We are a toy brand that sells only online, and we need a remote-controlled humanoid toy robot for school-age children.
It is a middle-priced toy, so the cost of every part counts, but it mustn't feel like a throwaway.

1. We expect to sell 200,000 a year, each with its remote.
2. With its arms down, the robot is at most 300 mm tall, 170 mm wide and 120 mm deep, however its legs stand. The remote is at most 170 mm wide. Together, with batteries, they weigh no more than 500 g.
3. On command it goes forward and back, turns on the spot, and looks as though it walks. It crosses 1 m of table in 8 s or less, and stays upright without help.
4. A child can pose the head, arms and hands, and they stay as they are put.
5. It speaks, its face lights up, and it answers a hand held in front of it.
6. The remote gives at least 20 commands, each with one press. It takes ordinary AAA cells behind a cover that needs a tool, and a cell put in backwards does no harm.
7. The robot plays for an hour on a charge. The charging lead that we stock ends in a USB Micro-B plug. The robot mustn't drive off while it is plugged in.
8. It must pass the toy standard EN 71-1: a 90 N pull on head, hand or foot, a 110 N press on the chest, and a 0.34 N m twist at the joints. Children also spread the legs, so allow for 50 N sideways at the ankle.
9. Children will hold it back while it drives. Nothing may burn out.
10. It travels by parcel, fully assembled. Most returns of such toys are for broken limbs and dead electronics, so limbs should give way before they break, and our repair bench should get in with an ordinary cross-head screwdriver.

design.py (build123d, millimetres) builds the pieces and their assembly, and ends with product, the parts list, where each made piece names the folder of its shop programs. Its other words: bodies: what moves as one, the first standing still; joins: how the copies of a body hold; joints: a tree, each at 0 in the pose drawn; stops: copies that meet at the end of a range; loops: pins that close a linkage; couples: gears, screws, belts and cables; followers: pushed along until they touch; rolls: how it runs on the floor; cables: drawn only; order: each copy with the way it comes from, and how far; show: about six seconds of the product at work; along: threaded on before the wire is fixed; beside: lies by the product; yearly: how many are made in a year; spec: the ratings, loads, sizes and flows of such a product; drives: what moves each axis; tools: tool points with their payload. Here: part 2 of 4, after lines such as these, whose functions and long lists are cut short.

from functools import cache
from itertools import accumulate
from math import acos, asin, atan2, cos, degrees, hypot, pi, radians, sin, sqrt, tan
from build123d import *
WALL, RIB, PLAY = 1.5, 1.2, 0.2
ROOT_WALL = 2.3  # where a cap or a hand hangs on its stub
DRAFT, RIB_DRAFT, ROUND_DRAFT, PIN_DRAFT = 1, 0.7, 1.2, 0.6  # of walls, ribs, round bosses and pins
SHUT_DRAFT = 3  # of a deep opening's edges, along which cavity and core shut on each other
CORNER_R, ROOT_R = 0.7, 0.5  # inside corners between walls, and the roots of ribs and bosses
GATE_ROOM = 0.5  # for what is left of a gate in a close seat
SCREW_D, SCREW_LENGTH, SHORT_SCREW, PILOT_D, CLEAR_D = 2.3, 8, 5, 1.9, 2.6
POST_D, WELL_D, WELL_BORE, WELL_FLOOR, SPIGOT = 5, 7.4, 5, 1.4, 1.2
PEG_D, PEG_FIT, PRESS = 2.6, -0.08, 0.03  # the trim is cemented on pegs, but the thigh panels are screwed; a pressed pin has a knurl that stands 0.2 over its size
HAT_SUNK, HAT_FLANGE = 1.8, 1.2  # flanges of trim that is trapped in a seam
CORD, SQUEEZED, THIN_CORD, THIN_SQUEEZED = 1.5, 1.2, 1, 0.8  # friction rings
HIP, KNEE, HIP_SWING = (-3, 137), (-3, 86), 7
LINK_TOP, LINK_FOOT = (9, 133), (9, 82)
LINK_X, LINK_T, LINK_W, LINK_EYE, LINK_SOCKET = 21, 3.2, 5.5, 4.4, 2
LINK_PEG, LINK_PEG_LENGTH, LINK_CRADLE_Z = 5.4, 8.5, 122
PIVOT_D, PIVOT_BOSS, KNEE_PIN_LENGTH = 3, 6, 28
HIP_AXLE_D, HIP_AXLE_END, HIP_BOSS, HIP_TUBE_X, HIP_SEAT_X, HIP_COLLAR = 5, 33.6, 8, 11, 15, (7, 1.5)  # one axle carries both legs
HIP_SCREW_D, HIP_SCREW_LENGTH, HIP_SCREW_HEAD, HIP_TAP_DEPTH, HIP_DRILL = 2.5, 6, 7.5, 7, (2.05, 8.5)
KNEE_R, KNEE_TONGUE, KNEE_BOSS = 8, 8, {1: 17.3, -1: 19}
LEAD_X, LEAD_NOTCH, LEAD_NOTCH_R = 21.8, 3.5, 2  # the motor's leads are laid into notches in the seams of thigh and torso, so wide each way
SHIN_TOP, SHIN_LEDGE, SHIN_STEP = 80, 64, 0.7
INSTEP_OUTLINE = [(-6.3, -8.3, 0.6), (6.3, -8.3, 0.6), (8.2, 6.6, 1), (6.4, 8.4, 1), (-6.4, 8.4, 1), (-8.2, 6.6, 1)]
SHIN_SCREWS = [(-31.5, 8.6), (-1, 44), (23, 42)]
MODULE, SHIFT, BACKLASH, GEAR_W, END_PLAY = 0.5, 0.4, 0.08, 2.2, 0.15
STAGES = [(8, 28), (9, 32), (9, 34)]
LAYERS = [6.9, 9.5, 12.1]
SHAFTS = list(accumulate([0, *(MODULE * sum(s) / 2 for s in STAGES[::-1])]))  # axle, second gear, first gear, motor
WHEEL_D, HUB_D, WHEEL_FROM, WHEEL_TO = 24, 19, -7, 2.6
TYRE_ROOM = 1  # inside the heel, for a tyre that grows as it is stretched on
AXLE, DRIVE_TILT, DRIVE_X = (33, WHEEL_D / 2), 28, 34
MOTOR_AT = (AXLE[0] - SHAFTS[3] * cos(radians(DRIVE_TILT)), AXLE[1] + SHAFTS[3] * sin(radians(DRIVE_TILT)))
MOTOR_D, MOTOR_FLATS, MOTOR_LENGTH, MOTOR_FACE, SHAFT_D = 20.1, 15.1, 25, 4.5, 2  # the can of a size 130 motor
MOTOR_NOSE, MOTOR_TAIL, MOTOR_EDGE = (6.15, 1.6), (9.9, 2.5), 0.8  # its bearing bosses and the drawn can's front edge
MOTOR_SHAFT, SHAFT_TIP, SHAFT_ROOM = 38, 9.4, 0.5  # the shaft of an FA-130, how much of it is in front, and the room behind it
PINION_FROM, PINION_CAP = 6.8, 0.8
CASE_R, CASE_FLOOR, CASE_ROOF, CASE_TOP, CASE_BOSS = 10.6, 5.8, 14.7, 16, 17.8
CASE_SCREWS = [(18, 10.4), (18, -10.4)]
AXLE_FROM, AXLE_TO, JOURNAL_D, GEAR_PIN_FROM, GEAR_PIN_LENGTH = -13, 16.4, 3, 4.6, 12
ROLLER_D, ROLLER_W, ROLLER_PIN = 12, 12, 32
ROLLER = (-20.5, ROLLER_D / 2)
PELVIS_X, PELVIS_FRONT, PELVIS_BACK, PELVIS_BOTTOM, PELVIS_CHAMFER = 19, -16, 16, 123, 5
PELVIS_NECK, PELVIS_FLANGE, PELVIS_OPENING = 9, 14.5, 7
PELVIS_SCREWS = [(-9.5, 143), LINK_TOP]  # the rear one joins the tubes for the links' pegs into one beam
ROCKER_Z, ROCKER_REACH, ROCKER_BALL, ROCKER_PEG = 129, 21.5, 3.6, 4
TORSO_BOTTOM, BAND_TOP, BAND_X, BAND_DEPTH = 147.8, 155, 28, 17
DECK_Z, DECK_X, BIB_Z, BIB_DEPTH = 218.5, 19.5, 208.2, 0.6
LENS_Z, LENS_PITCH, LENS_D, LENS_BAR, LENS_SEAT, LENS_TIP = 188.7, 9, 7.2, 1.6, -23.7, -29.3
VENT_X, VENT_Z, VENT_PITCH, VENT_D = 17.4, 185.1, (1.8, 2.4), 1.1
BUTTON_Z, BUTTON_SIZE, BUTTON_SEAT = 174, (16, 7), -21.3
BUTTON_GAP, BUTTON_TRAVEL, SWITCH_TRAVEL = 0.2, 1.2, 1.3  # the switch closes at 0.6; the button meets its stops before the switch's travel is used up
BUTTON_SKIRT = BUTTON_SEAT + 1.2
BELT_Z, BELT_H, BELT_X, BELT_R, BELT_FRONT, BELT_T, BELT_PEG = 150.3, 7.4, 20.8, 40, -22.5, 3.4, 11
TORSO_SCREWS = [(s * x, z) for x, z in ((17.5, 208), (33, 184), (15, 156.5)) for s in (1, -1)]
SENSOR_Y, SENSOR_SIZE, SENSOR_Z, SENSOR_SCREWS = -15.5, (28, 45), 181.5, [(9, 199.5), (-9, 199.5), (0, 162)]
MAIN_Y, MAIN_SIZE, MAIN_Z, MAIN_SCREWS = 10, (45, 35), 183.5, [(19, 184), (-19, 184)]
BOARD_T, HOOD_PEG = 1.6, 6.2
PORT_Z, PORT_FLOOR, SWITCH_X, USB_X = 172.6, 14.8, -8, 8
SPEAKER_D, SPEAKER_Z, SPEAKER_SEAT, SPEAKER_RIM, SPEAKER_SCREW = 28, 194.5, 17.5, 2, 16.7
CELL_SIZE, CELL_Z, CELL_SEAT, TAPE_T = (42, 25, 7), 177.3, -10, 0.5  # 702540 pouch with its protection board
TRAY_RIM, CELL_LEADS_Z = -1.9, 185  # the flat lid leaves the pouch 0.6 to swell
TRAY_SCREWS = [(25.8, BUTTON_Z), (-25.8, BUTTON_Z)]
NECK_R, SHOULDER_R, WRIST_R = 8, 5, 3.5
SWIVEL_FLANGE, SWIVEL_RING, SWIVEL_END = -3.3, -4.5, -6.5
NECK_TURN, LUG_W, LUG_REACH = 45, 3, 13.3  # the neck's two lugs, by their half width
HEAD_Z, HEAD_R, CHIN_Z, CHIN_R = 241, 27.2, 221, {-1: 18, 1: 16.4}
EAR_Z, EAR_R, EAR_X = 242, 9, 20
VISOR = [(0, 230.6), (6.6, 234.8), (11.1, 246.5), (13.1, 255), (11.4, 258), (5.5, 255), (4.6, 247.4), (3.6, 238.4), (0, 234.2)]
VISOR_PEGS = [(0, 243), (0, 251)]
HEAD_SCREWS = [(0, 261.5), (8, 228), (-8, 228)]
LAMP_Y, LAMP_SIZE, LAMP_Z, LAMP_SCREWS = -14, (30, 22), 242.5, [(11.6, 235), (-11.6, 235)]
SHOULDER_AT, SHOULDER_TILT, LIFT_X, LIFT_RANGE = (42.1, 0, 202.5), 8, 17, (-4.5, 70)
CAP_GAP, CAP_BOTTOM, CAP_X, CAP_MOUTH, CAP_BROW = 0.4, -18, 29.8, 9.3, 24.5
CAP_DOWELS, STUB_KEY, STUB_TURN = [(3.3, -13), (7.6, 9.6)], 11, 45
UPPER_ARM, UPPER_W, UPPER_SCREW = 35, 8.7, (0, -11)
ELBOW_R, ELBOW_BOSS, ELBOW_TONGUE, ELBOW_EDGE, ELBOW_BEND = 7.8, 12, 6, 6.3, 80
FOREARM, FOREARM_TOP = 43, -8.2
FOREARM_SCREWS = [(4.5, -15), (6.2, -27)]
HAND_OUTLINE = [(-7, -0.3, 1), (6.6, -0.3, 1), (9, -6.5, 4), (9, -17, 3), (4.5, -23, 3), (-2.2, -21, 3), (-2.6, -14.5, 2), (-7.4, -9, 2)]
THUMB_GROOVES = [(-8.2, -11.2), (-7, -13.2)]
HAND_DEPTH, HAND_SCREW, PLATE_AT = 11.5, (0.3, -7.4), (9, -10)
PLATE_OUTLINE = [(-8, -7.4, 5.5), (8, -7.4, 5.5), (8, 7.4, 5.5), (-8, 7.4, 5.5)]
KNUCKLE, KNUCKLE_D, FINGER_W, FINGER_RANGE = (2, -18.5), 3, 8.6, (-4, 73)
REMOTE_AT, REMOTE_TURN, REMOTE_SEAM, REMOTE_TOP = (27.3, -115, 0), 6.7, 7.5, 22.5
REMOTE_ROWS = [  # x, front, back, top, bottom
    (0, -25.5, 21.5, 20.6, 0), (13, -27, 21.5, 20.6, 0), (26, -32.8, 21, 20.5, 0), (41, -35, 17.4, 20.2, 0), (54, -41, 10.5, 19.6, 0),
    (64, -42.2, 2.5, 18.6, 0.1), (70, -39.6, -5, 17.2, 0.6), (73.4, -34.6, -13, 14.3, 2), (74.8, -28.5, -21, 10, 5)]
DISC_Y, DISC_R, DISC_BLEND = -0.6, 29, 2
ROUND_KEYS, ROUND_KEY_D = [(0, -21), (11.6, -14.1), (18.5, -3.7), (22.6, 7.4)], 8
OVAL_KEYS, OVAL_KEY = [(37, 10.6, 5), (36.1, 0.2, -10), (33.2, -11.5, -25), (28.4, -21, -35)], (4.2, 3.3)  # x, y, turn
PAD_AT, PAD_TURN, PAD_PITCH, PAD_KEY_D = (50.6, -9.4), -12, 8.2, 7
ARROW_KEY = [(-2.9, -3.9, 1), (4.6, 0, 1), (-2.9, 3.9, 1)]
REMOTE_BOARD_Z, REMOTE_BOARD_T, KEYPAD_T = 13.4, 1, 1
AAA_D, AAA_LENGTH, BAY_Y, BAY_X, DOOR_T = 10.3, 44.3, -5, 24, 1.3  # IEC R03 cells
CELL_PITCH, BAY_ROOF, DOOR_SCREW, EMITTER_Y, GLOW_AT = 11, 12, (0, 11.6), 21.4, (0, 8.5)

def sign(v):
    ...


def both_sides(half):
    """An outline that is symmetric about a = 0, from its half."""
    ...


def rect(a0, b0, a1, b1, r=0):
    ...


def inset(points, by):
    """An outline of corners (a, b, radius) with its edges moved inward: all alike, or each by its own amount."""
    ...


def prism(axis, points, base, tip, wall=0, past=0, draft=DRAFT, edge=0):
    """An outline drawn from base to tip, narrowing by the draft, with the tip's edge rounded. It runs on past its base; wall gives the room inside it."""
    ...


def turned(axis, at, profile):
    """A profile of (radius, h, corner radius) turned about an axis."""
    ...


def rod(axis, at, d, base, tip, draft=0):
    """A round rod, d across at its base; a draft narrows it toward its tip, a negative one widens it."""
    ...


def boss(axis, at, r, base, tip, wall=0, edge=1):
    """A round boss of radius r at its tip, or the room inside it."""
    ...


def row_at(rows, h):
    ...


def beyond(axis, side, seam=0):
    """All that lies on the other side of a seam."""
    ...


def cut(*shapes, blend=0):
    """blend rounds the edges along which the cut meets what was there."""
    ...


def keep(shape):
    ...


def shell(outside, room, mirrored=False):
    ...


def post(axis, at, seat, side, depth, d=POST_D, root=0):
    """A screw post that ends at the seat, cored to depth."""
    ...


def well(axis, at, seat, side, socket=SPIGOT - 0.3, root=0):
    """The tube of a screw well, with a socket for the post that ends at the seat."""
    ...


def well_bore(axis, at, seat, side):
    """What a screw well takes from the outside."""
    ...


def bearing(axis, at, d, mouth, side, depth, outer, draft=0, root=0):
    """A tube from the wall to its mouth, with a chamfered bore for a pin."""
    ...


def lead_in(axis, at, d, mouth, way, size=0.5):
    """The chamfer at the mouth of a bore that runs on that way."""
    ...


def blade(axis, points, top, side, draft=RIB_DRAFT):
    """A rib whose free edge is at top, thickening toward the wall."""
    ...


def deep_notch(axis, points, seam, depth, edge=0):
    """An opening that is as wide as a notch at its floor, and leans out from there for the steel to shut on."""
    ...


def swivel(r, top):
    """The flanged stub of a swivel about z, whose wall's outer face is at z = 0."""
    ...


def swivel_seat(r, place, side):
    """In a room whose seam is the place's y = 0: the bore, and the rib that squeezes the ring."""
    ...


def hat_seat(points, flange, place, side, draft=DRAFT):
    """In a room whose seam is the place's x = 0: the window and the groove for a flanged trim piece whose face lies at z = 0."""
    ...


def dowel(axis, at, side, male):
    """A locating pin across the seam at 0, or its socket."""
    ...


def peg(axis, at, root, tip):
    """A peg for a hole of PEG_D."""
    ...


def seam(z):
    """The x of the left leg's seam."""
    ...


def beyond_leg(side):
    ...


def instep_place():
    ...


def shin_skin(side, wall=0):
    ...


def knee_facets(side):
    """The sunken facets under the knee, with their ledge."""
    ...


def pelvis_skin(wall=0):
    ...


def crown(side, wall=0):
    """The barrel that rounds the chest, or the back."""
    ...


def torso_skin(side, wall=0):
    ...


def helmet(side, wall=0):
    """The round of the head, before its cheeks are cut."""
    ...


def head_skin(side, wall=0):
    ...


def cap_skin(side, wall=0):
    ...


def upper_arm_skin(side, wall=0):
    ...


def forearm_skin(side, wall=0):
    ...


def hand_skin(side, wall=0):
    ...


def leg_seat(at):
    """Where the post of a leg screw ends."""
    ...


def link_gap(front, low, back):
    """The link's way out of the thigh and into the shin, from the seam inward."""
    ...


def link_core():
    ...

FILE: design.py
def make_leg_link():  # its pointed peg passes the thigh's stop slot and turns in the pelvis
    length, r, tip = LINK_TOP[1] - LINK_FOOT[1], LINK_PEG / 2, LINK_T + LINK_PEG_LENGTH
    with BuildPart() as link:
        with BuildSketch():
            with Locations((0, 0), (0, -length)):
                Circle(LINK_EYE)
            Rectangle(LINK_W, length, align=(Align.CENTER, Align.MAX))
        extrude(amount=LINK_T, taper=DRAFT)
        add(turned("Z", (0, 0), [(0, LINK_T), (r, LINK_T), (r - (LINK_PEG_LENGTH - 2.5) * tan(radians(PIN_DRAFT)), tip - 2.5), (r - 1.5, tip), (0, tip)]))
        cut(link_core())
        with Locations(Plane((0, -length, 0), z_dir=(0, 0, -1))):
            CounterSinkHole((POST_D + 0.1 + PLAY) / 2, POST_D / 2 + 0.6, counter_sink_angle=90)
    return link.part


def make_hip_axle():  # its collar stops it in the left half of the pelvis, where a knurl holds it; the screws seat on its ends and leave the thighs free
    r, end, (collar, thick), (drill, depth) = HIP_AXLE_D / 2, HIP_AXLE_END, HIP_COLLAR, HIP_DRILL
    with BuildPart() as axle:
        Cylinder(r, 2 * end)
        chamfer(axle.edges().filter_by(GeomType.CIRCLE), 0.4)
        add(rod("Z", (0, 0), collar, HIP_TUBE_X - thick, HIP_TUBE_X))
        for s in (1, -1):
            cut(rod("Z", (0, 0), HIP_SCREW_D, s * end, s * (end - HIP_TAP_DEPTH)), rod("Z", (0, 0), drill, s * end, s * (end - depth)))
    return axle.part


def on_drive(x):
    """The (y, z) of a shaft of the gearbox."""
    return AXLE[0] - x * cos(radians(DRIVE_TILT)), AXLE[1] + x * sin(radians(DRIVE_TILT))


INSTEP_FLANGE = rect(-9.4, -9.4, 9.4, 9.6, 2)
LINK_SEAT = LINK_X - PLAY - LINK_SOCKET


@cache
def shin_half(side):
    with BuildPart() as outside:
        add(shin_skin(side))
        cut(knee_facets(side))
        if side > 0:
            add(rod("X", LINK_FOOT, WELL_D, LINK_SEAT - 1, seam(KNEE[1])))  # the link's post reaches across the seam
        else:
            cut(well_bore("X", LINK_FOOT, LINK_SEAT, side), *(well_bore("X", at, leg_seat(at), side) for at in SHIN_SCREWS))
    with BuildPart() as room:
        add(beyond_leg(side))
        add(shin_skin(side, WALL))
        add(deep_notch("X", rect(KNEE[0] - KNEE_R - 0.6, SHIN_TOP - 5, LINK_FOOT[0] + 6.3, 100), seam(KNEE[1]), side * (KNEE_TONGUE + 0.25)))
        add(deep_notch("X", rect(ROLLER[0] - 6.3, -1, ROLLER[0] + 6.3, 5), DRIVE_X, side * (ROLLER_W / 2 + 0.3 + GATE_ROOM)))
        add(deep_notch("X", rect(AXLE[0] - 10, -1, AXLE[0] + 10, 5.2), DRIVE_X, CASE_TOP + 0.3 if side > 0 else WHEEL_FROM - 0.6))
        add(rod("X", AXLE, WHEEL_D + 2 * TYRE_ROOM, DRIVE_X - side, DRIVE_X + (MOTOR_FACE if side > 0 else WHEEL_FROM), DRAFT))  # the heel's relief for the tyre
        hat_seat(INSTEP_OUTLINE, INSTEP_FLANGE, instep_place(), side, SHUT_DRAFT)
        bearing("X", KNEE, PIVOT_D + 0.02, seam(KNEE[1]) + side * (KNEE_TONGUE + 0.2), side, KNEE_PIN_LENGTH / 2 - KNEE_TONGUE + 0.1, PIVOT_BOSS, PIN_DRAFT)
        bearing("X", ROLLER, SHAFT_D + 0.02, DRIVE_X + side * (ROLLER_W / 2 + 0.25), side, (ROLLER_PIN - ROLLER_W) / 2 + 0.05, 5.2, PIN_DRAFT)
        if side > 0:
            y, z = LINK_FOOT
            cut(*(blade("X", rect(y - a, z - b, y + a, z + b), LINK_X + LINK_T + PLAY, side) for a, b in ((RIB / 2, 3.4), (3.4, RIB / 2))))  # ribs that guide the link
            post("X", LINK_FOOT, LINK_SEAT, side, 18)
            for at in SHIN_SCREWS:
                post("X", at, leg_seat(at), side, 13 if at[1] < 20 else 15)
            for x in SHAFTS[0], SHAFTS[2]:
                bearing("X", on_drive(x), 4.7, DRIVE_X + CASE_TOP + 0.05, side, 2.2, 7)
        else:
            add(link_gap(LINK_FOOT[0] - 4.7, LINK_FOOT[1], LINK_FOOT[0] + 4.9))
            well("X", LINK_FOOT, LINK_SEAT, side, socket=LINK_SOCKET)
            for at in SHIN_SCREWS:
                well("X", at, leg_seat(at), side)
            bearing("X", AXLE, SHAFT_D + 0.05, DRIVE_X + WHEEL_FROM - 0.3, side, 10.5, 4.6, PIN_DRAFT)
            bearing("X", MOTOR_AT, MOTOR_TAIL[0] + PLAY, DRIVE_X + MOTOR_FACE - MOTOR_LENGTH - 0.15, side, MOTOR_TAIL[1] + PLAY + 0.8, 12.6)
            add(rod("X", MOTOR_AT, 2 * SHAFT_D, DRIVE_X, DRIVE_X + MOTOR_FACE + SHAFT_TIP - MOTOR_SHAFT - SHAFT_ROOM))
    return outside.part, room.part


def make_left_shin_outer():
    return shell(*shin_half(1))


def make_left_shin_inner():
    return shell(*shin_half(-1))


def make_right_shin_outer():
    return shell(*shin_half(1), mirrored=True)


def make_right_shin_inner():
    return shell(*shin_half(-1), mirrored=True)


def make_instep():
    with BuildPart() as instep:
        add(prism("Z", INSTEP_FLANGE, -HAT_SUNK - HAT_FLANGE, -HAT_SUNK))
        add(prism("Z", INSTEP_OUTLINE, -HAT_SUNK, 2.1))
        chamfer(instep.faces().sort_by(Axis.Z)[-1].edges(), 0.5)
        cut(prism("Z", inset(INSTEP_OUTLINE, 1.4), -HAT_SUNK - HAT_FLANGE, 0.7, past=1))
    return instep.part


# ================================================================ Foot drive
def teeth(count, shift, first):
    """The outline of an involute gear with a tooth at the angle first."""
    pitch, angle = MODULE * count / 2, radians(20)
    base, root = pitch * cos(angle), pitch + MODULE * (shift - 1.25)
    tip = pitch + MODULE * (shift + (0.75 if shift > 0 else 1))
    involute = lambda r: tan(a := acos(min(base / r, 1))) - a
    half = lambda r: (MODULE * (pi / 2 + 2 * shift * tan(angle)) - BACKLASH) / (2 * pitch) + involute(pitch) - involute(r)
    at = lambda r, a: Vector(r * cos(a), r * sin(a))
    start, edges = max(base, root), []
    for k in range(count):
        a, b = radians(first) + 2 * pi * k / count, radians(first) + 2 * pi * (k + 1) / count
        up, down = ([at(r, a + s * half(r)) for r in (start, (start + tip) / 2, tip)[::-s]] for s in (-1, 1))
        foot = [down[-1], at(root, a + half(root)), at(root, b - half(root)), at(start, b - half(start))]
        edges += [Edge.make_three_point_arc(*up), Edge.make_line(up[-1], down[0]), Edge.make_three_point_arc(*down)]
        edges += [Edge.make_line(p, q) for p, q in zip(foot, foot[1:]) if (q - p).length > 1e-4]
    return Face(Wire(edges, sequenced=True))


def pinion_teeth(stage):
    return teeth(STAGES[stage][0], SHIFT, 180)


def wheel_teeth(stage):
    return teeth(STAGES[stage][1], -SHIFT, 180 / STAGES[stage][1])


PINION_LENGTH = MOTOR_FACE + SHAFT_TIP + PINION_CAP - PINION_FROM


def make_pinion():  # it is pressed on until the shaft's tip meets its cap
    with BuildPart() as gear:
        extrude(pinion_teeth(0), amount=PINION_LENGTH, dir=(0, 0, 1))
        with Locations(Plane.XY.rotated((180, 0, 0))):
            CounterSinkHole(SHAFT_D / 2 - 0.025, SHAFT_D / 2 + 0.25, PINION_LENGTH - PINION_CAP, 90)
    return gear.part


def compound_gear(stage):
    with BuildPart() as gear:
        extrude(wheel_teeth(stage), amount=GEAR_W, dir=(0, 0, 1))
        extrude(pinion_teeth(stage + 1), amount=LAYERS[1] - LAYERS[0] + GEAR_W, dir=(0, 0, 1))
        with Locations(Plane.XY.rotated((180, 0, 0))):
            CounterSinkHole(SHAFT_D / 2 + 0.06, SHAFT_D / 2 + 0.35, counter_sink_angle=90)
    return gear.part


def make_first_gear():
    return compound_gear(0)


def make_second_gear():
    return compound_gear(1)


def make_output_gear():
    with BuildPart() as gear:
        extrude(wheel_teeth(2), amount=GEAR_W, dir=(0, 0, 1))
        add(rod("Z", (0, 0), 4.4, 0.5, LAYERS[0] - LAYERS[2], PIN_DRAFT))
        with Locations(Plane((0, 0, LAYERS[0] - LAYERS[2]), z_dir=(0, 0, -1))):
            CounterSinkHole(SHAFT_D / 2 - 0.025, SHAFT_D / 2 + 0.25, counter_sink_angle=90)
    return gear.part


CASE_OUTLINE = rect(-CASE_R, -CASE_R, SHAFTS[3] + 7, CASE_R, CASE_R - 0.3)


def motor_section(grown=0):
    with BuildSketch() as can:
        Circle(MOTOR_D / 2 + grown)
        Rectangle(MOTOR_FLATS + 2 * grown, 30, mode=Mode.INTERSECT)
    return can.sketch.face()


def make_gearbox_base():
    motor = Pos(SHAFTS[3], 0, MOTOR_FACE)
    with BuildPart() as base:
        add(prism("Z", CASE_OUTLINE, CASE_FLOOR, MOTOR_FACE, draft=0))
        with BuildSketch(Plane.XY.offset(MOTOR_FACE)):
            with Locations(*CASE_SCREWS):
                Circle(POST_D / 2 + 0.3)
            with Locations((SHAFTS[3], 0)):
                add(motor_section(RIB + 0.1))
        extrude(amount=CASE_FLOOR - MOTOR_FACE)
        extrude(motor * motor_section(RIB + 0.1), amount=8, dir=(0, 0, -1), taper=PIN_DRAFT)
        add([rod("Z", (x, 0), 4.4, MOTOR_FACE, MOTOR_FACE - RIB, ROUND_DRAFT) for x in SHAFTS[1:3]])  # floors for the gear pins
        extrude(motor * motor_section(0.06), amount=8, dir=(0, 0, -1), taper=-PIN_DRAFT, mode=Mode.SUBTRACT)
        fillet(base.faces().filter_by(Plane.XY).sort_by_distance(motor.position)[0].edges(), CORNER_R)
        for x, top in zip(SHAFTS, (LAYERS[0], LAYERS[1], LAYERS[0])):
            add(rod("Z", (x, 0), 4.4 if x else JOURNAL_D + 2.6, CASE_FLOOR - 0.5, top - END_PLAY, ROUND_DRAFT))
            fillet(base.edges(Select.NEW), ROOT_R)
        for at, d in (((0, 0), JOURNAL_D + 0.15), ((SHAFTS[1], 0), SHAFT_D + 0.02), ((SHAFTS[2], 0), SHAFT_D + 0.02), ((SHAFTS[3], 0), MOTOR_NOSE[0] + 0.05), *((at, CLEAR_D) for at in CASE_SCREWS)):
            cut(rod("Z", at, d, MOTOR_FACE, LAYERS[2]))
        cut(lead_in("Z", (0, 0), JOURNAL_D + 0.15, LAYERS[0] - END_PLAY, -1, 0.25))
    return base.part


@cache
def gearbox_cover():
    with BuildPart() as outside:
        add(prism("Z", CASE_OUTLINE, CASE_FLOOR, CASE_TOP, past=1, draft=RIB_DRAFT, edge=1.8))
        for at in CASE_SCREWS:
            add(rod("Z", at, POST_D + 0.2, CASE_FLOOR - 0.8, CASE_TOP - 1.2, PIN_DRAFT))
        for x in SHAFTS[:3]:
            add(turned("Z", (x, 0), [(0, CASE_TOP - 1), (2.3, CASE_TOP - 1), (2.3, CASE_BOSS - 0.3), (2, CASE_BOSS), (0, CASE_BOSS)]))
        add(boss("Z", (SHAFTS[3], 0), 4.6, CASE_TOP - 1, CASE_TOP + 1))  # over the pinion
    with BuildPart() as room:
        add(beyond("Z", 1, CASE_FLOOR))
        add(prism("Z", inset(CASE_OUTLINE, RIB), CASE_FLOOR, CASE_ROOF, past=1, draft=RIB_DRAFT, edge=0.6))
        add(boss("Z", (SHAFTS[3], 0), 4.6, CASE_ROOF - 1, CASE_TOP + 1, RIB))
        for at in CASE_SCREWS:
            post("Z", at, CASE_FLOOR, 1, 7.8)
        for x, top in zip(SHAFTS, (LAYERS[2], LAYERS[2], LAYERS[1])):
            bearing("Z", (x, 0), SHAFT_D + (0.15 if x == 0 else 0.05), top + GEAR_W + END_PLAY, 1, CASE_BOSS - 1 - top - GEAR_W, 4.4)
    return outside.part, room.part


def make_gearbox_cover():
    return shell(*gearbox_cover())


def make_axle():  # gear and wheel are pressed over its knurls up to the shoulders of the journal, whose bearing lets the knurls pass
    with BuildPart() as axle:
        with Locations((0, 0, AXLE_FROM)):
            Cylinder(SHAFT_D / 2, AXLE_TO - AXLE_FROM, align=(Align.CENTER, Align.CENTER, Align.MIN))
        chamfer(axle.edges().filter_by(GeomType.CIRCLE), 0.3)
        add(rod("Z", (0, 0), JOURNAL_D, WHEEL_TO, LAYERS[0]))
    return axle.part


def spool(rim, bore, low, high, flange=0):
    """A wheel of hub, web and rim, drafted from its flange, or else from its middle."""
    mid, lean, hub = (low + high) / 2, 0.06, bore + 1.2
    tread = [(rim + flange, low), (rim + flange, low + 0.9), (rim + 0.09, low + 0.9), (rim - 0.09, high - 0.3)] if flange else [(rim - 0.4, low), (rim - lean, low + 0.3), (rim, mid), (rim - lean, high - 0.3)]
    with BuildPart() as wheel:
        add(turned("Z", (0, 0), [(bore + 0.3, low), (hub, low), (hub + lean, mid - 0.7, CORNER_R), (rim - 1.3 - lean, mid - 0.7, CORNER_R), (rim - 1.3, low), *tread, (rim - 0.4, high), (rim - 1.3, high),
                                 (rim - 1.3 - lean, mid + 0.7, CORNER_R), (hub + lean, mid + 0.7, CORNER_R), (hub, high), (bore + 0.3, high), (bore, high - 0.3), (bore, low + 0.3)]))
    return wheel.part


def make_wheel():
    return spool(HUB_D / 2, (SHAFT_D - PRESS) / 2, WHEEL_FROM, WHEEL_TO, flange=1)


def make_tyre():  # stretched onto its wheel
    with BuildPart() as tyre:
        add(turned("Z", (0, 0), [(HUB_D / 2 - 0.2, WHEEL_FROM + 0.9), (WHEEL_D / 2, WHEEL_FROM + 0.9, 0.8), (WHEEL_D / 2, WHEEL_TO, 0.8), (HUB_D / 2 - 0.38, WHEEL_TO)]))
    return tyre.part


def make_roller():
    return spool(ROLLER_D / 2, SHAFT_D / 2 + 0.1, -ROLLER_W / 2, ROLLER_W / 2)


# ================================================================ Pelvis
@cache
def pelvis_half(posts):
    """Drawn on +x: the left half has the posts, the right one the wells."""
    seat = HIP_AXLE_D + (-PRESS if posts else 0.1)
    with BuildPart() as outside:
        add(pelvis_skin())
        cut(rod("X", LINK_TOP, LINK_PEG, LINK_X - LINK_PEG_LENGTH - 1, PELVIS_X + 1, -PIN_DRAFT), lead_in("X", LINK_TOP, LINK_PEG + 0.15, PELVIS_X, -1, 0.6))
        if posts:
            cut(well_bore("X", LINK_TOP, SCREW_LENGTH - SPIGOT, 1))
        else:
            cut(*(well_bore("X", at, SPIGOT, 1) for at in PELVIS_SCREWS))
    with BuildPart() as room:
        add(beyond("X", 1))
        add(pelvis_skin(WALL))
        if posts:
            cut(rod("X", LINK_TOP, WELL_D, 0.1, 40, -PIN_DRAFT), blend=ROOT_R)
        bearing("X", HIP, seat, HIP_TUBE_X, 1, HIP_SEAT_X - HIP_TUBE_X, HIP_BOSS, DRAFT, ROOT_R)
        top = ROCKER_Z + ROCKER_BALL / 2 + 0.15
        cut(blade("X", rect(HIP[0] - 3.8, top + 0.2, HIP[0] + 3.8, top + 1.4), 0.05, 1), blade("X", rect(HIP[0] - 2.2, top + 1, HIP[0] + 2.2, HIP[1] - 3.2), HIP_TUBE_X + 0.3, 1))
        add(rod("X", HIP, seat, HIP_SEAT_X, PELVIS_X + 2))
        add(rod("Z", (0, HIP[0]), ROCKER_PEG + PLAY, ROCKER_Z, top + 2))
        add(prism("X", rect(HIP[0] - 3.5, ROCKER_Z - ROCKER_BALL / 2 - 0.1, HIP[0] + 3.5, top, 0.5), PELVIS_X - 5, PELVIS_X + 1, draft=0))
        for at in PELVIS_SCREWS:
            if posts:
                post("X", at, -SPIGOT, 1, SCREW_LENGTH if at == LINK_TOP else 17)
            else:
                well("X", at, SPIGOT, 1, root=ROOT_R if at == LINK_TOP else 0)
    return outside.part, room.part


def make_pelvis_left():
    return shell(*pelvis_half(True))


def make_pelvis_right():
    return shell(*pelvis_half(False), mirrored=True)


def make_rocker():
    r = ROCKER_BALL / 2
    with BuildPart() as rocker:
        add(turned("X", (0, 0), [(0, -ROCKER_REACH), (r - 0.6, -ROCKER_REACH), (r, 4 - ROCKER_REACH), (r, ROCKER_REACH - 4), (r - 0.6, ROCKER_REACH), (0, ROCKER_REACH)]))
        with Locations((ROCKER_REACH, 0), (-ROCKER_REACH, 0)):
            Sphere(r)
        add(turned("Z", (0, 0), [(0, -0.4), (ROCKER_PEG / 2, -0.4), (ROCKER_PEG / 2, r + 1.9), (ROCKER_PEG / 2 - 0.3, r + 2.2), (0, r + 2.2)]))
    return rocker.part


# ================================================================ Torso
def shoulder_place(s):
    """The left (1) or right (-1) shoulder on the torso's side, x along its axis."""
    return Pos(s * SHOULDER_AT[0], *SHOULDER_AT[1:]) * Rot(0, -s * SHOULDER_TILT, 0)


def oval(grown, base, tip, draft=0):
    """The chest button's outline, from base to tip along y."""
    slim = abs(tip - base) * tan(radians(draft))
    rims = [Plane.XZ.offset(-y) * Pos(0, BUTTON_Z) * Wire.make_ellipse(BUTTON_SIZE[0] + g, BUTTON_SIZE[1] + g) for y, g in ((base, grown), (tip, grown - slim))]
    return Solid.make_loft(rims, ruled=True)


LENSES = [(k * LENS_PITCH, LENS_Z) for k in (-1, 0, 1)]
LENS_PLATE = rect(-13.8, LENS_Z - 4.7, 13.8, LENS_Z + 4.7, 1.5)


@cache
def torso_front():
    with BuildPart() as bib:
        add(prism("Y", both_sides([(DECK_X - 3, BIB_Z + 0.7, 5.5), (DECK_X + 2.4, DECK_Z), (DECK_X + 2.4, DECK_Z + 6)]), -22, -26, past=8, draft=-30))
        cut(crown(-1, BIB_DEPTH))
    with BuildPart() as outside:
        add(torso_skin(-1))
        cut(bib.part, oval(0.2, BUTTON_SEAT + 2.5, -30, -PIN_DRAFT), *(rod("Y", at, LENS_D + PLAY, LENS_SEAT + 0.5, -30, -PIN_DRAFT) for at in LENSES))
        cut(prism("Y", rect(-LENS_PITCH, LENS_Z - LENS_BAR / 2 - 0.1, LENS_PITCH, LENS_Z + LENS_BAR / 2 + 0.1), LENS_SEAT + 0.4, -29.5, draft=-RIB_DRAFT))
        for s in (1, -1):
            cut(*(rod("Y", (s * VENT_X + a * VENT_PITCH[0], VENT_Z + b * VENT_PITCH[1]), VENT_D, -21, -29, -PIN_DRAFT) for a, b in ((0, 0), (1, 1), (1, -1), (-1, 1), (-1, -1))))
    with BuildPart() as room:
        torso_room(-1)
        cut(oval(1.6, BUTTON_SEAT, -32, -PIN_DRAFT), blade("Y", inset(LENS_PLATE, -0.6), LENS_SEAT, -1))
        for at in TORSO_SCREWS:
            post("Y", at, SPIGOT, -1, {33: 15, 15: 18.5}.get(abs(at[0]), 20))
        for at in SENSOR_SCREWS:
            post("Y", at, SENSOR_Y, -1, 9 if at[0] else 6.9)
        for at in TRAY_SCREWS:
            post("Y", at, TRAY_RIM - WELL_FLOOR, -1, 13)
        for s in (1, -1):
            add(deep_notch("Y", rect(s * (PELVIS_X - 1), TORSO_BOTTOM - 2, s * (LEAD_X + 1.4), TORSO_BOTTOM + 2.4), 0, HIP[0] - LEAD_NOTCH))  # the motors' leads
            bearing("Y", (s * BELT_PEG, BELT_Z + 1), PEG_D, BELT_FRONT + 5, -1, 5, POST_D)
    return outside.part, room.part


def torso_room(side):
    """What the rooms of the front and the back share: the hollow, the three swivels and the pelvis's slot."""
    add(beyond("Y", side))
    add(torso_skin(side, WALL))
    swivel_seat(NECK_R, Pos(0, 0, DECK_Z), side)
    (x0, y0, _), (x1, y1, _) = (Vector(reach, LUG_W + 0.05).rotate(Axis.Z, NECK_TURN) for reach in (NECK_R + 1.9, LUG_REACH))
    for s in (1, -1):
        stop = [(s * x, side * y) for x, y in ((x0, y0), (x1, y1), (x1 + 0.2, y1 + 14), (x0 - 0.2, y1 + 14))]  # a neck lug's flank meets its slanted end
        cut(prism("Z", stop, DECK_Z + SWIVEL_FLANGE - 1, DECK_Z - 0.5, draft=0))
        swivel_seat(SHOULDER_R, shoulder_place(s) * Rot(0, s * 90, 0), side)
    add(deep_notch("Y", rect(-PELVIS_X - 0.3, TORSO_BOTTOM - 2, PELVIS_X + 0.3, TORSO_BOTTOM + 2.4), 0, side * (PELVIS_NECK + 0.1)))


PORT = rect(-16, PORT_Z - 5.2, 16, PORT_Z + 5.2, 2.5)  # the sunken panel of the slide switch and the USB Micro-B socket


@cache
def torso_back():
    with BuildPart() as outside:
        add(torso_skin(1))
        cut(prism("Y", inset(PORT, -0.8), 30, PORT_FLOOR, draft=3, edge=CORNER_R), *(well_bore("Y", at, SPIGOT, 1) for at in TORSO_SCREWS))
        cut(prism("Y", rect(SWITCH_X - 4.8, PORT_Z - 2.7, SWITCH_X + 4.8, PORT_Z + 2.7, 0.3), 12, 20, draft=0), prism("Y", rect(USB_X - 5, PORT_Z - 2.7, USB_X + 5, PORT_Z + 2.7, 0.5), 12, 20, draft=0))
        cut(*(rod("Y", (r * cos(2 * pi * k / n), SPEAKER_Z + r * sin(2 * pi * k / n)), 1.6, 20, 28) for r, n in ((0, 1), (4.5, 6), (9, 12)) for k in range(n)))
    with BuildPart() as room:
        torso_room(1)
        r, top = SPEAKER_D / 2 + 0.1, SPEAKER_SEAT - SPEAKER_RIM
        cut(turned("Y", (0, SPEAKER_Z), [(r + 0.3, top + 0.3), (r + RIB, top + 0.3), (r + RIB + 0.2, 30), (r - 1.2, 30), (r - 1, SPEAKER_SEAT), (r, SPEAKER_SEAT), (r, top + 0.6)]), blend=ROOT_R)
        cut(prism("Y", inset(PORT, -WALL), PORT_FLOOR - WALL, 30, draft=-3))
        for s in (1, -1):
            post("Y", (s * SPEAKER_SCREW, SPEAKER_Z), top, 1, 5.8)
        for at in TORSO_SCREWS:
            well("Y", at, SPIGOT, 1, root=ROOT_R)
        for at in MAIN_SCREWS:
            post("Y", at, MAIN_Y, 1, 10)
    return outside.part, room.part


def make_torso_front():
    return shell(*torso_front())


def make_torso_back():
    return shell(*torso_back())


SWITCH_TOP = SENSOR_Y - 5  # 6 x 6 x 5 tactile switch


@cache
def chest_button():
    def dome(wall):
        with BuildPart() as barrel:
            with BuildSketch(Plane.XY):
                with BuildLine():
                    arc = ThreePointArc((-20, 17.5 - wall), (0, 22 - wall), (20, 17.5 - wall))
                    Polyline(arc @ 1, (20, 0), (-20, 0), arc @ 0)
                make_face()
            revolve(axis=Axis.X)
        return barrel.part.moved(Location((0, -5.9, BUTTON_Z + 3)))

    with BuildPart() as outside:
        add(oval(1.2, BUTTON_SEAT, BUTTON_SEAT + 2))
        keep(prism("Y", rect(-12.5, 160, 12.5, 190), -30, 0, draft=0))
        add(oval(0, BUTTON_SEAT + 1.8, -30, ROUND_DRAFT))
        keep(dome(0))
    with BuildPart() as room:
        add(oval(-1.3, BUTTON_SEAT + 1.5, -30, ROUND_DRAFT))
        keep(dome(1.4))
        add(beyond("Y", -1, BUTTON_SKIRT))
        cut(rod("Y", (0, BUTTON_Z), 3, SWITCH_TOP - BUTTON_GAP, -30, -ROUND_DRAFT))
        cut(*(blade("Y", rect(-a, BUTTON_Z - b, a, BUTTON_Z + b), BUTTON_SEAT - 0.3, -1) for a, b in ((BUTTON_SIZE[0], 0.55), (0.55, BUTTON_SIZE[1]))))  # ribs
        fillet(room.faces().filter_by(GeomType.REVOLUTION).edges(), CORNER_R)  # under the dome
    return outside.part, room.part


def make_chest_button():
    return shell(*chest_button())


LENS_BACK, SLEEVE_BORE, SLEEVE_LIP = LENS_SEAT + 1.1, 5.3, LENS_TIP + 1.7
WINDOW_X, LENS_FLANGE = 4, 1


def make_lens_window():  # over the receiver only
    r, at = LENS_D / 2, LENSES[1]
    with BuildPart() as window:
        add(prism("Y", rect(-WINDOW_X, LENS_PLATE[0][1], WINDOW_X, LENS_PLATE[2][1], 0.6), LENS_BACK, LENS_SEAT))
        add(prism("Y", rect(0.1 - WINDOW_X, LENS_Z - LENS_BAR / 2, WINDOW_X - 0.1, LENS_Z + LENS_BAR / 2), LENS_SEAT, LENS_TIP + 1.8))
        add(turned("Y", at, [(0, LENS_SEAT), (r, LENS_SEAT), (r - 0.08, LENS_TIP + 0.9, 0.5), (r - 1, LENS_TIP + 0.8), (r - 1.7, LENS_TIP, 1), (0, LENS_TIP)]))
        cut(turned("Y", at, [(0, LENS_SEAT + 2), (r - 0.9, LENS_SEAT + 2), (r - 1.06, LENS_TIP + 1.7, 1.2), (0, LENS_TIP + 1.7)]))
    return window.part


def make_emitter_lens():  # its dome stays behind the rim of its sleeve
    r = SLEEVE_BORE / 2 - 0.05
    with BuildPart() as lens:
        add(turned("Z", (0, 0), [(0, -LENS_FLANGE), (r, -LENS_FLANGE), (r - 0.02, 0), (r - 0.6, 0), (r - 0.65, 1.2, 1.1), (0, 1.2)]))
        cut(turned("Z", (0, 0), [(0, -2), (1.3, -2), (1.1, 0.1, 0.6), (0, 0.1)]))
        cut(prism("Z", rect(r - GATE_ROOM, -r, r + 1, r), -LENS_FLANGE, 0.1, past=0.5, draft=-DRAFT))  # a flat for the gate, behind the sleeve's lip
    return lens.part


def hood_pockets():
    """The hood's three chambers, which open toward the board."""
    pockets = [prism("Y", rect(0.2 - WINDOW_X, LENS_Z - 3.6, WINDOW_X - 0.2, LENS_Z + 3.6, 0.6), SENSOR_Y, LENS_BACK, past=1, draft=RIB_DRAFT)]
    for x, z in LENSES[::2]:
        pockets += [prism("Y", rect(x - 3.4, z - 3.6, x + 3.4, z + 3.6, 0.6), SENSOR_Y, LENS_BACK + 0.2, past=1, draft=RIB_DRAFT),
                    rod("Y", (x, z), SLEEVE_BORE, SLEEVE_LIP, SENSOR_Y, -PIN_DRAFT)]
    return pockets

def make_sensor_hood():  # its black sleeves shut each emitter in right up to the front, so that no light reaches the receiver inside the chest
    r, roof, rim = LENS_D / 2, LENS_SEAT + 0.1, LENS_TIP + 0.3
    with BuildPart() as hood:
        add(prism("Y", inset(LENS_PLATE, -0.1), SENSOR_Y, roof, draft=RIB_DRAFT))
        cut(prism("Y", rect(-WINDOW_X - 0.1, LENS_Z - 7, WINDOW_X + 0.1, LENS_Z + 7), LENS_BACK, LENS_TIP, draft=-RIB_DRAFT))
        for s in (1, -1):
            add(prism("Y", rect(s * 3.2, LENS_Z + 4, s * 6.8, LENS_Z + HOOD_PEG + 1.8, 0.6), SENSOR_Y, SENSOR_Y - 1.5))
            add(peg("Y", (s * 5, LENS_Z + HOOD_PEG), SENSOR_Y - 0.5, SENSOR_Y + BOARD_T))
            add(prism("Y", rect(s * (WINDOW_X + PLAY), LENS_Z - LENS_BAR / 2, s * (LENS_PITCH - 3), LENS_Z + LENS_BAR / 2), roof, LENS_TIP + 1.8))
        for at in LENSES[::2]:
            add(turned("Y", at, [(0, roof), (r, roof), (r - 0.08, rim, 0.7), (0, rim)]))
            cut(rod("Y", at, SLEEVE_BORE - 1.1, SLEEVE_LIP, LENS_TIP, -8))
        cut(*hood_pockets())
    return hood.part


POCKET = rect(-CELL_SIZE[0] / 2 - 0.3, CELL_Z - CELL_SIZE[1] / 2 - 0.3, CELL_SIZE[0] / 2 + 0.3, CELL_Z + CELL_SIZE[1] / 2 + 0.3, 0.8)


@cache
def cell_tray():
    front, stop, box = CELL_SEAT - WALL, BUTTON_SKIRT + BUTTON_TRAVEL, inset(POCKET, -RIB - 0.1)
    low, high, middle, lean = box[0][1] + 0.8, box[2][1] - 0.8, SENSOR_SIZE[0] / 2 + 0.4 + WALL / 2, tan(radians(RIB_DRAFT))
    rib = both_sides([(WALL, front + 0.5), (WALL, front), (WALL / 2, front, ROOT_R), (WALL / 2 - lean * (front - stop + 1), stop - 1)])
    with BuildPart() as button_stops:  # two ribs pass the sensor board and take a press on the chest button
        with Locations((middle, 0), (-middle, 0)):
            add(prism("Z", rib, low - 1, high + 1, draft=0))
        keep(prism("X", [(front + 1, low), (front - 2, low + 3 * lean), (stop, BUTTON_Z - 3.5), (stop, BUTTON_Z + 3.5), (front - 2, high - 3 * lean), (front + 1, high)], -20, 20, draft=0))
    with BuildPart() as outside:
        add(prism("Y", box, TRAY_RIM, front, past=1, draft=RIB_DRAFT, edge=0.6))
        add(button_stops.part)
        seat = TRAY_RIM - WELL_FLOOR
        for x, z in TRAY_SCREWS:
            add(prism("Y", tray_ear(x, z), TRAY_RIM, seat - 0.9, past=1))
            cut(turned("Y", (x, z), [(0, seat), (POST_D / 2 + 0.08, seat), (POST_D / 2 + 0.3, seat - 1.1), (0, seat - 1.1)]))
    with BuildPart() as room:
        add(beyond("Y", -1, TRAY_RIM))
        add(prism("Y", POCKET, CELL_SEAT, TRAY_RIM + 1, draft=-RIB_DRAFT))
        fillet(room.faces().sort_by(Axis.Y)[0].edges(), CORNER_R)
        add(deep_notch("Y", rect(POCKET[1][0] - 1, CELL_LEADS_Z - 1.2, POCKET[1][0] + 3, CELL_LEADS_Z + 1.2), TRAY_RIM, CELL_SEAT + 2 - TRAY_RIM))  # the cell's leads
        add([rod("Y", at, CLEAR_D, TRAY_RIM + 1, seat - 0.5) for at in TRAY_SCREWS])
    return outside.part, room.part


def tray_ear(x, z):
    r, root = WELL_D / 2 + 0.3, sign(x) * (POCKET[1][0] + 0.6)
    return [(root, z - r - 1.5), (x + sign(x) * r, z - r, r - 0.4), (x + sign(x) * r, z + r, r - 0.4), (root, z + r + 1.5)]


def make_cell_tray():
    return shell(*cell_tray())


def make_cell_lid():
    with BuildPart() as lid:
        add([prism("Y", points, TRAY_RIM, TRAY_RIM + RIB, draft=0) for points in (inset(POCKET, -RIB - 0.1), *(tray_ear(*at) for at in TRAY_SCREWS))])
        cut(*(rod("Y", at, CLEAR_D, TRAY_RIM - 1, TRAY_RIM + 2) for at in TRAY_SCREWS))
    return lid.part


@cache
def belt():
    top, low, axis = BELT_Z + BELT_H / 2, BELT_Z - BELT_H / 2, (0, BELT_FRONT + BELT_R)
    with BuildPart() as outside:
        add(turned("Z", axis, [(BELT_R - 7, low - 0.2), (BELT_R + BELT_T - 0.3, low, 1.2), (BELT_R + BELT_T, BELT_Z + 0.6, 1), (BELT_R + 1.1, top, 0.6), (BELT_R - 7, top + 0.2)]))
        keep(prism("Y", rect(-BELT_X, low - 0.6, BELT_X, top + 0.6, 3.2), -BAND_DEPTH, -30, past=4, draft=3))
    with BuildPart() as room:
        add(beyond("Y", -1, -BAND_DEPTH - 0.05))
        add(rod("Z", axis, 2 * BELT_R + 0.2, low - 3, top + 3))
        cut(*(peg("Y", (s * BELT_PEG, BELT_Z + 1), BELT_FRONT, BELT_FRONT + 5) for s in (1, -1)))
    return outside.part, room.part


def make_belt():
    return shell(*belt())


def board(corners, holes, thickness=BOARD_T):
    with BuildPart() as bare:
        add(prism("Z", corners, 0, thickness, draft=0))
        for x, y, d in holes:
            with Locations((x, y)):
                Hole(d / 2)
    return bare.part


def board_outline(size):
    return rect(-size[0] / 2, -size[1] / 2, size[0] / 2, size[1] / 2, 2)


MAIN_HOLES = [(x, z - MAIN_Z, CLEAR_D) for x, z in MAIN_SCREWS]
SENSOR_HOLES = [*((x, z - SENSOR_Z, CLEAR_D) for x, z in SENSOR_SCREWS), *((s * 5, LENS_Z + HOOD_PEG - SENSOR_Z, PEG_D) for s in (1, -1))]
LAMP_HOLES = [(x, z - LAMP_Z, CLEAR_D) for x, z in LAMP_SCREWS]


def make_main_board():
    return board(board_outline(MAIN_SIZE), MAIN_HOLES)


def make_sensor_board():
    return board(board_outline(SENSOR_SIZE), SENSOR_HOLES)


def make_lamp_board():
    return board(board_outline(LAMP_SIZE), LAMP_HOLES)


# ================================================================ Head
EAR_OUTLINE = rect(-EAR_R - 0.1, -EAR_R - 0.1, EAR_R + 0.1, EAR_R + 0.1, EAR_R)
EAR_FLANGE = rect(-10.2, -9.9, 10.2, 9.9, 7.5)
VISOR_FLANGE = both_sides([(0, 228.8, 1), (7.8, 233.8, 2), (14.2, 254.5, 2), (12.6, 259.2, 1), (8, 258.4, 2), (0, 254.5, 3)])


def ear_place(s):
    return Plane((s * EAR_X, 0, EAR_Z), (0, 1, 0), (s, 0, 0)).location


def visor_prism(points, grown, past):
    return prism("Y", inset(points, -grown), -22, -30, past=past)


def visor_window():
    """It ends just outside the helmet, so that the core meets the cavity face on."""
    with BuildPart() as window:
        add(visor_prism(both_sides(VISOR), 0.08, 12))
        keep(helmet(-1, -0.1))
    return window.part


@cache
def head_half(side):
    with BuildPart() as outside:
        add(head_skin(side))
        add(Pos(0, 0, DECK_Z) * swivel(NECK_R, 1))
        add(prism("Y", rect(-LUG_REACH, DECK_Z + SWIVEL_FLANGE + 0.12, LUG_REACH, DECK_Z - WALL - 0.42), 0, side * LUG_W, past=1, draft=RIB_DRAFT))
        add(turned("Z", (0, 0), [(0, DECK_Z + 0.1), (NECK_R + 0.1, DECK_Z + 0.1), (NECK_R + 1.3, DECK_Z + 0.15), (NECK_R + 1.3, CHIN_Z + 1), (0, CHIN_Z + 1)]))
        if side > 0:
            cut(*(well_bore("Y", at, SPIGOT, side) for at in HEAD_SCREWS))
    with BuildPart() as room:
        add(beyond("Y", side))
        add(head_skin(side, WALL))
        for s in (1, -1):
            hat_seat(EAR_OUTLINE, EAR_FLANGE, ear_place(s), side)
        for at in HEAD_SCREWS:
            if side < 0:
                post("Y", at, SPIGOT, side, 15 if at[0] == 0 else 19)
            else:
                well("Y", at, SPIGOT, side)
        add(rod("Z", (0, 0), 11, DECK_Z - 9, CHIN_Z + 2.5))  # the lamp's leads
        if side < 0:
            add(visor_window())
            for at in LAMP_SCREWS:
                post("Y", at, LAMP_Y, side, 7.4)
            for x, z in VISOR_PEGS:
                cut(peg("Y", (x, z), -30, 3.4 - sqrt(HEAD_R ** 2 - (z - HEAD_Z) ** 2)))
    return outside.part, room.part


def make_head_front():
    return shell(*head_half(-1))


def make_head_back():
    return shell(*head_half(1))


@cache
def visor():
    with BuildPart() as flange:
        add(visor_prism(VISOR_FLANGE, 0, 16))
        keep(helmet(-1, WALL + 0.1))
    with BuildPart() as outside:
        add(visor_prism(both_sides(VISOR), 0, 15))
        keep(helmet(-1, 0.1))
        add(flange.part)
    with BuildPart() as room:
        add([rod("Y", at, PEG_D, -15, -27) for at in VISOR_PEGS])
        keep(helmet(-1, WALL))  # the pins for the pegs' holes meet the cavity face on
        add(helmet(-1, WALL + 1.3))
        add(beyond("Y", -1, -7.5))
    return outside.part, room.part


def make_visor():
    return shell(*visor())


def make_ear():
    floor = -HAT_SUNK - HAT_FLANGE
    with BuildPart() as ear:
        add(prism("Z", EAR_FLANGE, floor, -HAT_SUNK))
        add(turned("Z", (0, 0), [(0, -HAT_SUNK), (EAR_R, -HAT_SUNK), (EAR_R - 0.1, 1.4, 0.6), (7.7, 2.1), (7.5, 2.9, 0.4), (5.6, 4.6, 0.6), (3.8, 4.6, 0.4), (3, 3.9, 1), (0, 3.9)]))
        cut(turned("Z", (0, 0), [(0, floor - 1), (EAR_R - 1.3, floor - 1), (EAR_R - 1.5, 0.6), (5, 2.5), (0, 2.5)]))
        with Locations((0, 0, 4.1)):
            with GridLocations(8.4, 2, 2, 3):
                Box(1.3, 1, 2, align=(Align.CENTER, Align.CENTER, Align.MIN), mode=Mode.SUBTRACT)
        with Locations((0, 0, 2.8)):
            with PolarLocations(7.3, 2):
                Box(2.2, 1.2, 3, align=(Align.CENTER, Align.CENTER, Align.MIN), mode=Mode.SUBTRACT)
    return ear.part


# ================================================================ Arms
WRIST_PLACE = Plane((0, 0, 0), (0, -1, 0), (0, 0, -1)).location
STUB_HEAD = (CAP_GAP + ROOT_WALL + 0.15, CAP_GAP + ROOT_WALL + 1.9)


def stub_bore():
    return rod("Z", (0, 0), 4.9, SWIVEL_END - 1, 20, -ROUND_DRAFT)


def make_shoulder_stub():
    low, high = STUB_HEAD
    with BuildPart() as stub:
        add(swivel(SHOULDER_R, low + 0.5))
        with BuildSketch(Plane.XY.offset(low)):
            RectangleRounded(STUB_KEY, STUB_KEY, 1.5, rotation=STUB_TURN)
        extrude(amount=high - low)
        cut(stub_bore())
    return stub.part


@cache
def cap_half(side):
    pivot = (LIFT_X, 0)
    shut, raised = (radians(a) for a in LIFT_RANGE)
    inner = LIFT_X - UPPER_W / cos(shut) - CAP_BOTTOM * tan(shut) - 0.1
    brow = (UPPER_W - (CAP_BROW - LIFT_X) * cos(raised)) / sin(raised)
    with BuildPart() as outside:
        add(cap_skin(side))
        if side > 0:
            cut(well_bore("Y", pivot, SPIGOT, side))
    with BuildPart() as room:
        add(beyond("Y", side))
        add(cap_skin(side, WALL))
        add(deep_notch("Y", [(inner, CAP_BOTTOM - 4), (36, CAP_BOTTOM - 4), (36, brow), (CAP_BROW, brow), (21, 9.3), (12, 9.3), (inner, 3)], 0, side * CAP_MOUTH))
        cut(blade("Y", rect(0, CAP_BOTTOM, CAP_GAP + ROOT_WALL, 16), 0, side))
        for s in (1, -1):  # the stub's key
            cut(blade("Y", rect(CAP_GAP + 0.5, s * (STUB_KEY / 2 + 0.08), STUB_HEAD[1] + 0.4, s * (STUB_KEY / 2 + 0.08 + RIB)), side * 0.05, side, 0.5))
        add(rod("X", (0, 0), 2 * SHOULDER_R + 0.1, -2, STUB_HEAD[0] + 0.5))
        for at in CAP_DOWELS:
            dowel("Y", at, side, side < 0)
        if side < 0:
            cut(rod("Y", pivot, 8.4, -UPPER_W - SQUEEZED, -30, -PIN_DRAFT))
            post("Y", pivot, SPIGOT, side, 17)
        else:
            cut(rod("Y", pivot, 9.8, UPPER_W + 0.02, 30, -PIN_DRAFT))
            well("Y", pivot, SPIGOT, side)
    return outside.part, room.part


def make_left_cap_front():
    return shell(*cap_half(-1))


def make_left_cap_back():
    return shell(*cap_half(1))


def make_right_cap_front():
    return shell(*cap_half(-1), mirrored=True)


def make_right_cap_back():
    return shell(*cap_half(1), mirrored=True)


ELBOW_SEAT = -ELBOW_TONGUE - 0.02 - (SPIGOT - 0.3)


@cache
def upper_arm_half(side):
    elbow = (0, -UPPER_ARM)
    with BuildPart() as outside:
        add(upper_arm_skin(side))
        if side < 0:
            cut(well_bore("X", elbow, ELBOW_SEAT, side), well_bore("X", UPPER_SCREW, -SPIGOT, side))
    with BuildPart() as room:
        add(beyond("X", side))
        add(upper_arm_skin(side, WALL))
        add(deep_notch("X", rect(-12, -UPPER_ARM - 12, 12, ELBOW_EDGE - UPPER_ARM), 0, side * (ELBOW_TONGUE + 0.3)))
        for s, d in ((-1, POST_D + 0.4), (1, WELL_D + 0.4)):  # the bores for the cap's post and well
            add(turned("Y", (0, 0), [(0, s * 4), (d / 2, s * 4), (d / 2, s * (UPPER_W + 0.5)), (0, s * (UPPER_W + 2))]))
        if side > 0:
            cut(rod("X", elbow, 8.4, ELBOW_TONGUE + SQUEEZED, 20, -PIN_DRAFT))
            post("X", elbow, ELBOW_SEAT, side, 17.2)
            post("X", UPPER_SCREW, -SPIGOT, side, 8.5)
        else:
            well("X", elbow, ELBOW_SEAT, side)
            well("X", UPPER_SCREW, -SPIGOT, side)
    return outside.part, room.part


def make_left_upper_arm_outer():
    return shell(*upper_arm_half(1))


def make_left_upper_arm_inner():
    return shell(*upper_arm_half(-1))


def make_right_upper_arm_outer():
    return shell(*upper_arm_half(1), mirrored=True)


def make_right_upper_arm_inner():
    return shell(*upper_arm_half(-1), mirrored=True)


@cache
def forearm_half(side):
    with BuildPart() as outside:
        add(forearm_skin(side))
        if side < 0:
            cut(*(well_bore("X", at, -SPIGOT, side) for at in FOREARM_SCREWS))
    with BuildPart() as room:
        add(beyond("X", side))
        add(forearm_skin(side, WALL))
        swivel_seat(WRIST_R, Pos(0, 0, -FOREARM) * WRIST_PLACE, -side)
        bearing("X", (0, 0), POST_D + 0.5, side * 3, side, 4, POST_D + 2.9)
        for at in FOREARM_SCREWS:
            if side > 0:
                post("X", at, -SPIGOT, side, 12)
            else:
                well("X", at, -SPIGOT, side)
    return outside.part, room.part


def make_left_forearm_outer():
    return shell(*forearm_half(1))


def make_left_forearm_inner():
    return shell(*forearm_half(-1))


def make_right_forearm_outer():
    return shell(*forearm_half(1), mirrored=True)


def make_right_forearm_inner():
    return shell(*forearm_half(-1), mirrored=True)


PLATE_PEG = 2.6  # from a point 1 below the plate's middle


@cache
def hand_half(side):
    x, z = KNUCKLE
    with BuildPart() as outside:
        add(hand_skin(side))
        add(WRIST_PLACE * swivel(WRIST_R, 1.2))
        add(boss("Y", KNUCKLE, 3.2, side * 9.8, side * (HAND_DEPTH + 0.8), edge=0.6))
        if side > 0:
            cut(well_bore("Y", HAND_SCREW, SPIGOT, side))
        else:
            cut(*(prism("Y", placed(rect(-2.4, -0.35, 1.4, 0.35), *at, 30, 1), 2 - HAND_DEPTH, -HAND_DEPTH, draft=-5) for at in THUMB_GROOVES))
    with BuildPart() as room:
        add(beyond("Y", side))
        add(hand_skin(side, WALL))
        add(deep_notch("Y", [(-3, z + 4.4), (x + 5.2, z + 4.4), (x + 5.2, z + 0.6), (13, z + 0.6), (13, z - 10), (-13, z - 10), (-13, z + 2.6), (-5, z + 2.6)], 0, side * (FINGER_W + 0.6)))
        cut(rod("Y", KNUCKLE, 5.6, side * (FINGER_W + THIN_SQUEEZED), side * 12, -ROUND_DRAFT))
        add(rod("Y", KNUCKLE, KNUCKLE_D + 0.15, side * 8, side * 14))
        cut(blade("Y", rect(-10, HAND_OUTLINE[0][1] - ROOT_WALL, 10, -1), 0, side))
        add(rod("Z", (0, 0), 2.6, -3.2, 8))
        for s in (1, -1):
            add(rod("X", (0, PLATE_AT[1] - 1 + s * PLATE_PEG), PEG_D, PLATE_AT[0] - 3, PLATE_AT[0] + 1))
        if side < 0:
            post("Y", HAND_SCREW, SPIGOT, side, 10)
        else:
            well("Y", HAND_SCREW, SPIGOT, side)
    return outside.part, room.part


def make_left_hand_front():
    return shell(*hand_half(-1))


def make_left_hand_back():
    return shell(*hand_half(1))


def make_right_hand_front():
    return shell(*hand_half(-1), mirrored=True)


def make_right_hand_back():
    return shell(*hand_half(1), mirrored=True)


def make_hand_plate():
    with BuildPart() as plate:
        add(prism("Z", PLATE_OUTLINE, 0, 2.2, draft=6, edge=1.8))
        cut(prism("Z", inset(PLATE_OUTLINE, 2), 0, 2.2 - WALL, past=1, draft=6))
        for s in (1, -1):
            add(peg("Z", (0, s * PLATE_PEG - 1), 1, -2.2))
    return plate.part


FINGER_OUTLINE = [(3.7, 0, 4), (1.6, -6, 2.5), (-8.6, -6.6, 2.5), (-12, 0, 1), (-9.6, 3.6, 1), (-7, 0.9, 1), (-3.4, 0.9), (-1.8, 3.3, 2.5), (2.4, 3.3, 2.5)]


def make_fingers():
    with BuildPart() as grooves:
        for k in (-1, 0, 1):
            add(prism("Y", [(-15, -1.5), (0.4, -1.5), (0.4, -9), (-15, -9)], k * FINGER_W / 2 - 0.45, k * FINGER_W / 2 + 0.45, draft=0))
        cut(prism("Y", inset(FINGER_OUTLINE, 0.5), -10, 10, draft=0))
    with BuildPart() as fingers:
        add(prism("Y", FINGER_OUTLINE, -10, 10, draft=0))
        keep(prism("X", both_sides([(FINGER_W - 0.4, -6.95, 1.2), (FINGER_W, 0), (FINGER_W - 0.1, 5)]), -16, 6, draft=0))
        cut(grooves.part, prism("Z", rect(-7.8, 1.6 - FINGER_W, 1, FINGER_W - 1.6, 1), 0, -4.6, past=5, draft=3))
        for s in (1, -1):
            r = KNUCKLE_D / 2
            add(turned("Y", (0, 0), [(0, s * 8), (r, s * 8), (r, s * (HAND_DEPTH + 1.1), 0.9), (0, s * (HAND_DEPTH + 1.1))]))
    return fingers.part


# ================================================================ Remote
def placed(points, x, y, turn, s):
    """An outline turned and set at (x, y) on the right wing (1), or its mirror on the left (-1)."""
    c, n = cos(radians(turn)), sin(radians(turn))
    return [(s * (x + p[0] * c - p[1] * n), y + p[0] * n + p[1] * c, p[2]) for p in points]


def keys():
    """Each key's middle, outline, and the height of the shell round it."""
    def disc(a, b):
        return rect(-a, -b, a, b, min(a, b) - 0.1)

    found = [(x, y, 0, disc(ROUND_KEY_D / 2, ROUND_KEY_D / 2)) for x, y in ROUND_KEYS] + [(x, y, turn, disc(*OVAL_KEY)) for x, y, turn in OVAL_KEYS]
    found.append((*PAD_AT, PAD_TURN, rect(-PAD_KEY_D / 2, -PAD_KEY_D / 2, PAD_KEY_D / 2, PAD_KEY_D / 2, 2.4)))
    found += [(PAD_AT[0] + PAD_PITCH * cos(radians(a)), PAD_AT[1] + PAD_PITCH * sin(radians(a)), a, ARROW_KEY) for a in range(PAD_TURN, PAD_TURN + 360, 90)]
    return [((s * x, y), placed(points, x, y, turn, s), REMOTE_TOP if hypot(x, y - DISC_Y) < DISC_R else row_at(REMOTE_ROWS, x)[3])
            for x, y, turn, points in found for s in ((1, -1) if x else (1,))]


KEYPAD_Z = REMOTE_BOARD_Z + REMOTE_BOARD_T
SHIELD_RISE, V_RISE, REMOTE_SEAT = 0.7, 0.4, REMOTE_SEAM - SPIGOT
CELLS = [BAY_Y + s * CELL_PITCH / 2 for s in (1, -1)]
AAA_Z = DOOR_T + 0.2 + AAA_D / 2
BAY = rect(-BAY_X, BAY_Y - CELL_PITCH, BAY_X, BAY_Y + CELL_PITCH, 0.4)
DOOR = rect(-BAY_X - 1.6, BAY_Y - CELL_PITCH - 1.7, BAY_X + 1.6, BAY_Y + CELL_PITCH + 1.7, 1.5)
DOOR_EAR, DOOR_HOOK, CONTACT_TAB = 3.8, 5, 2
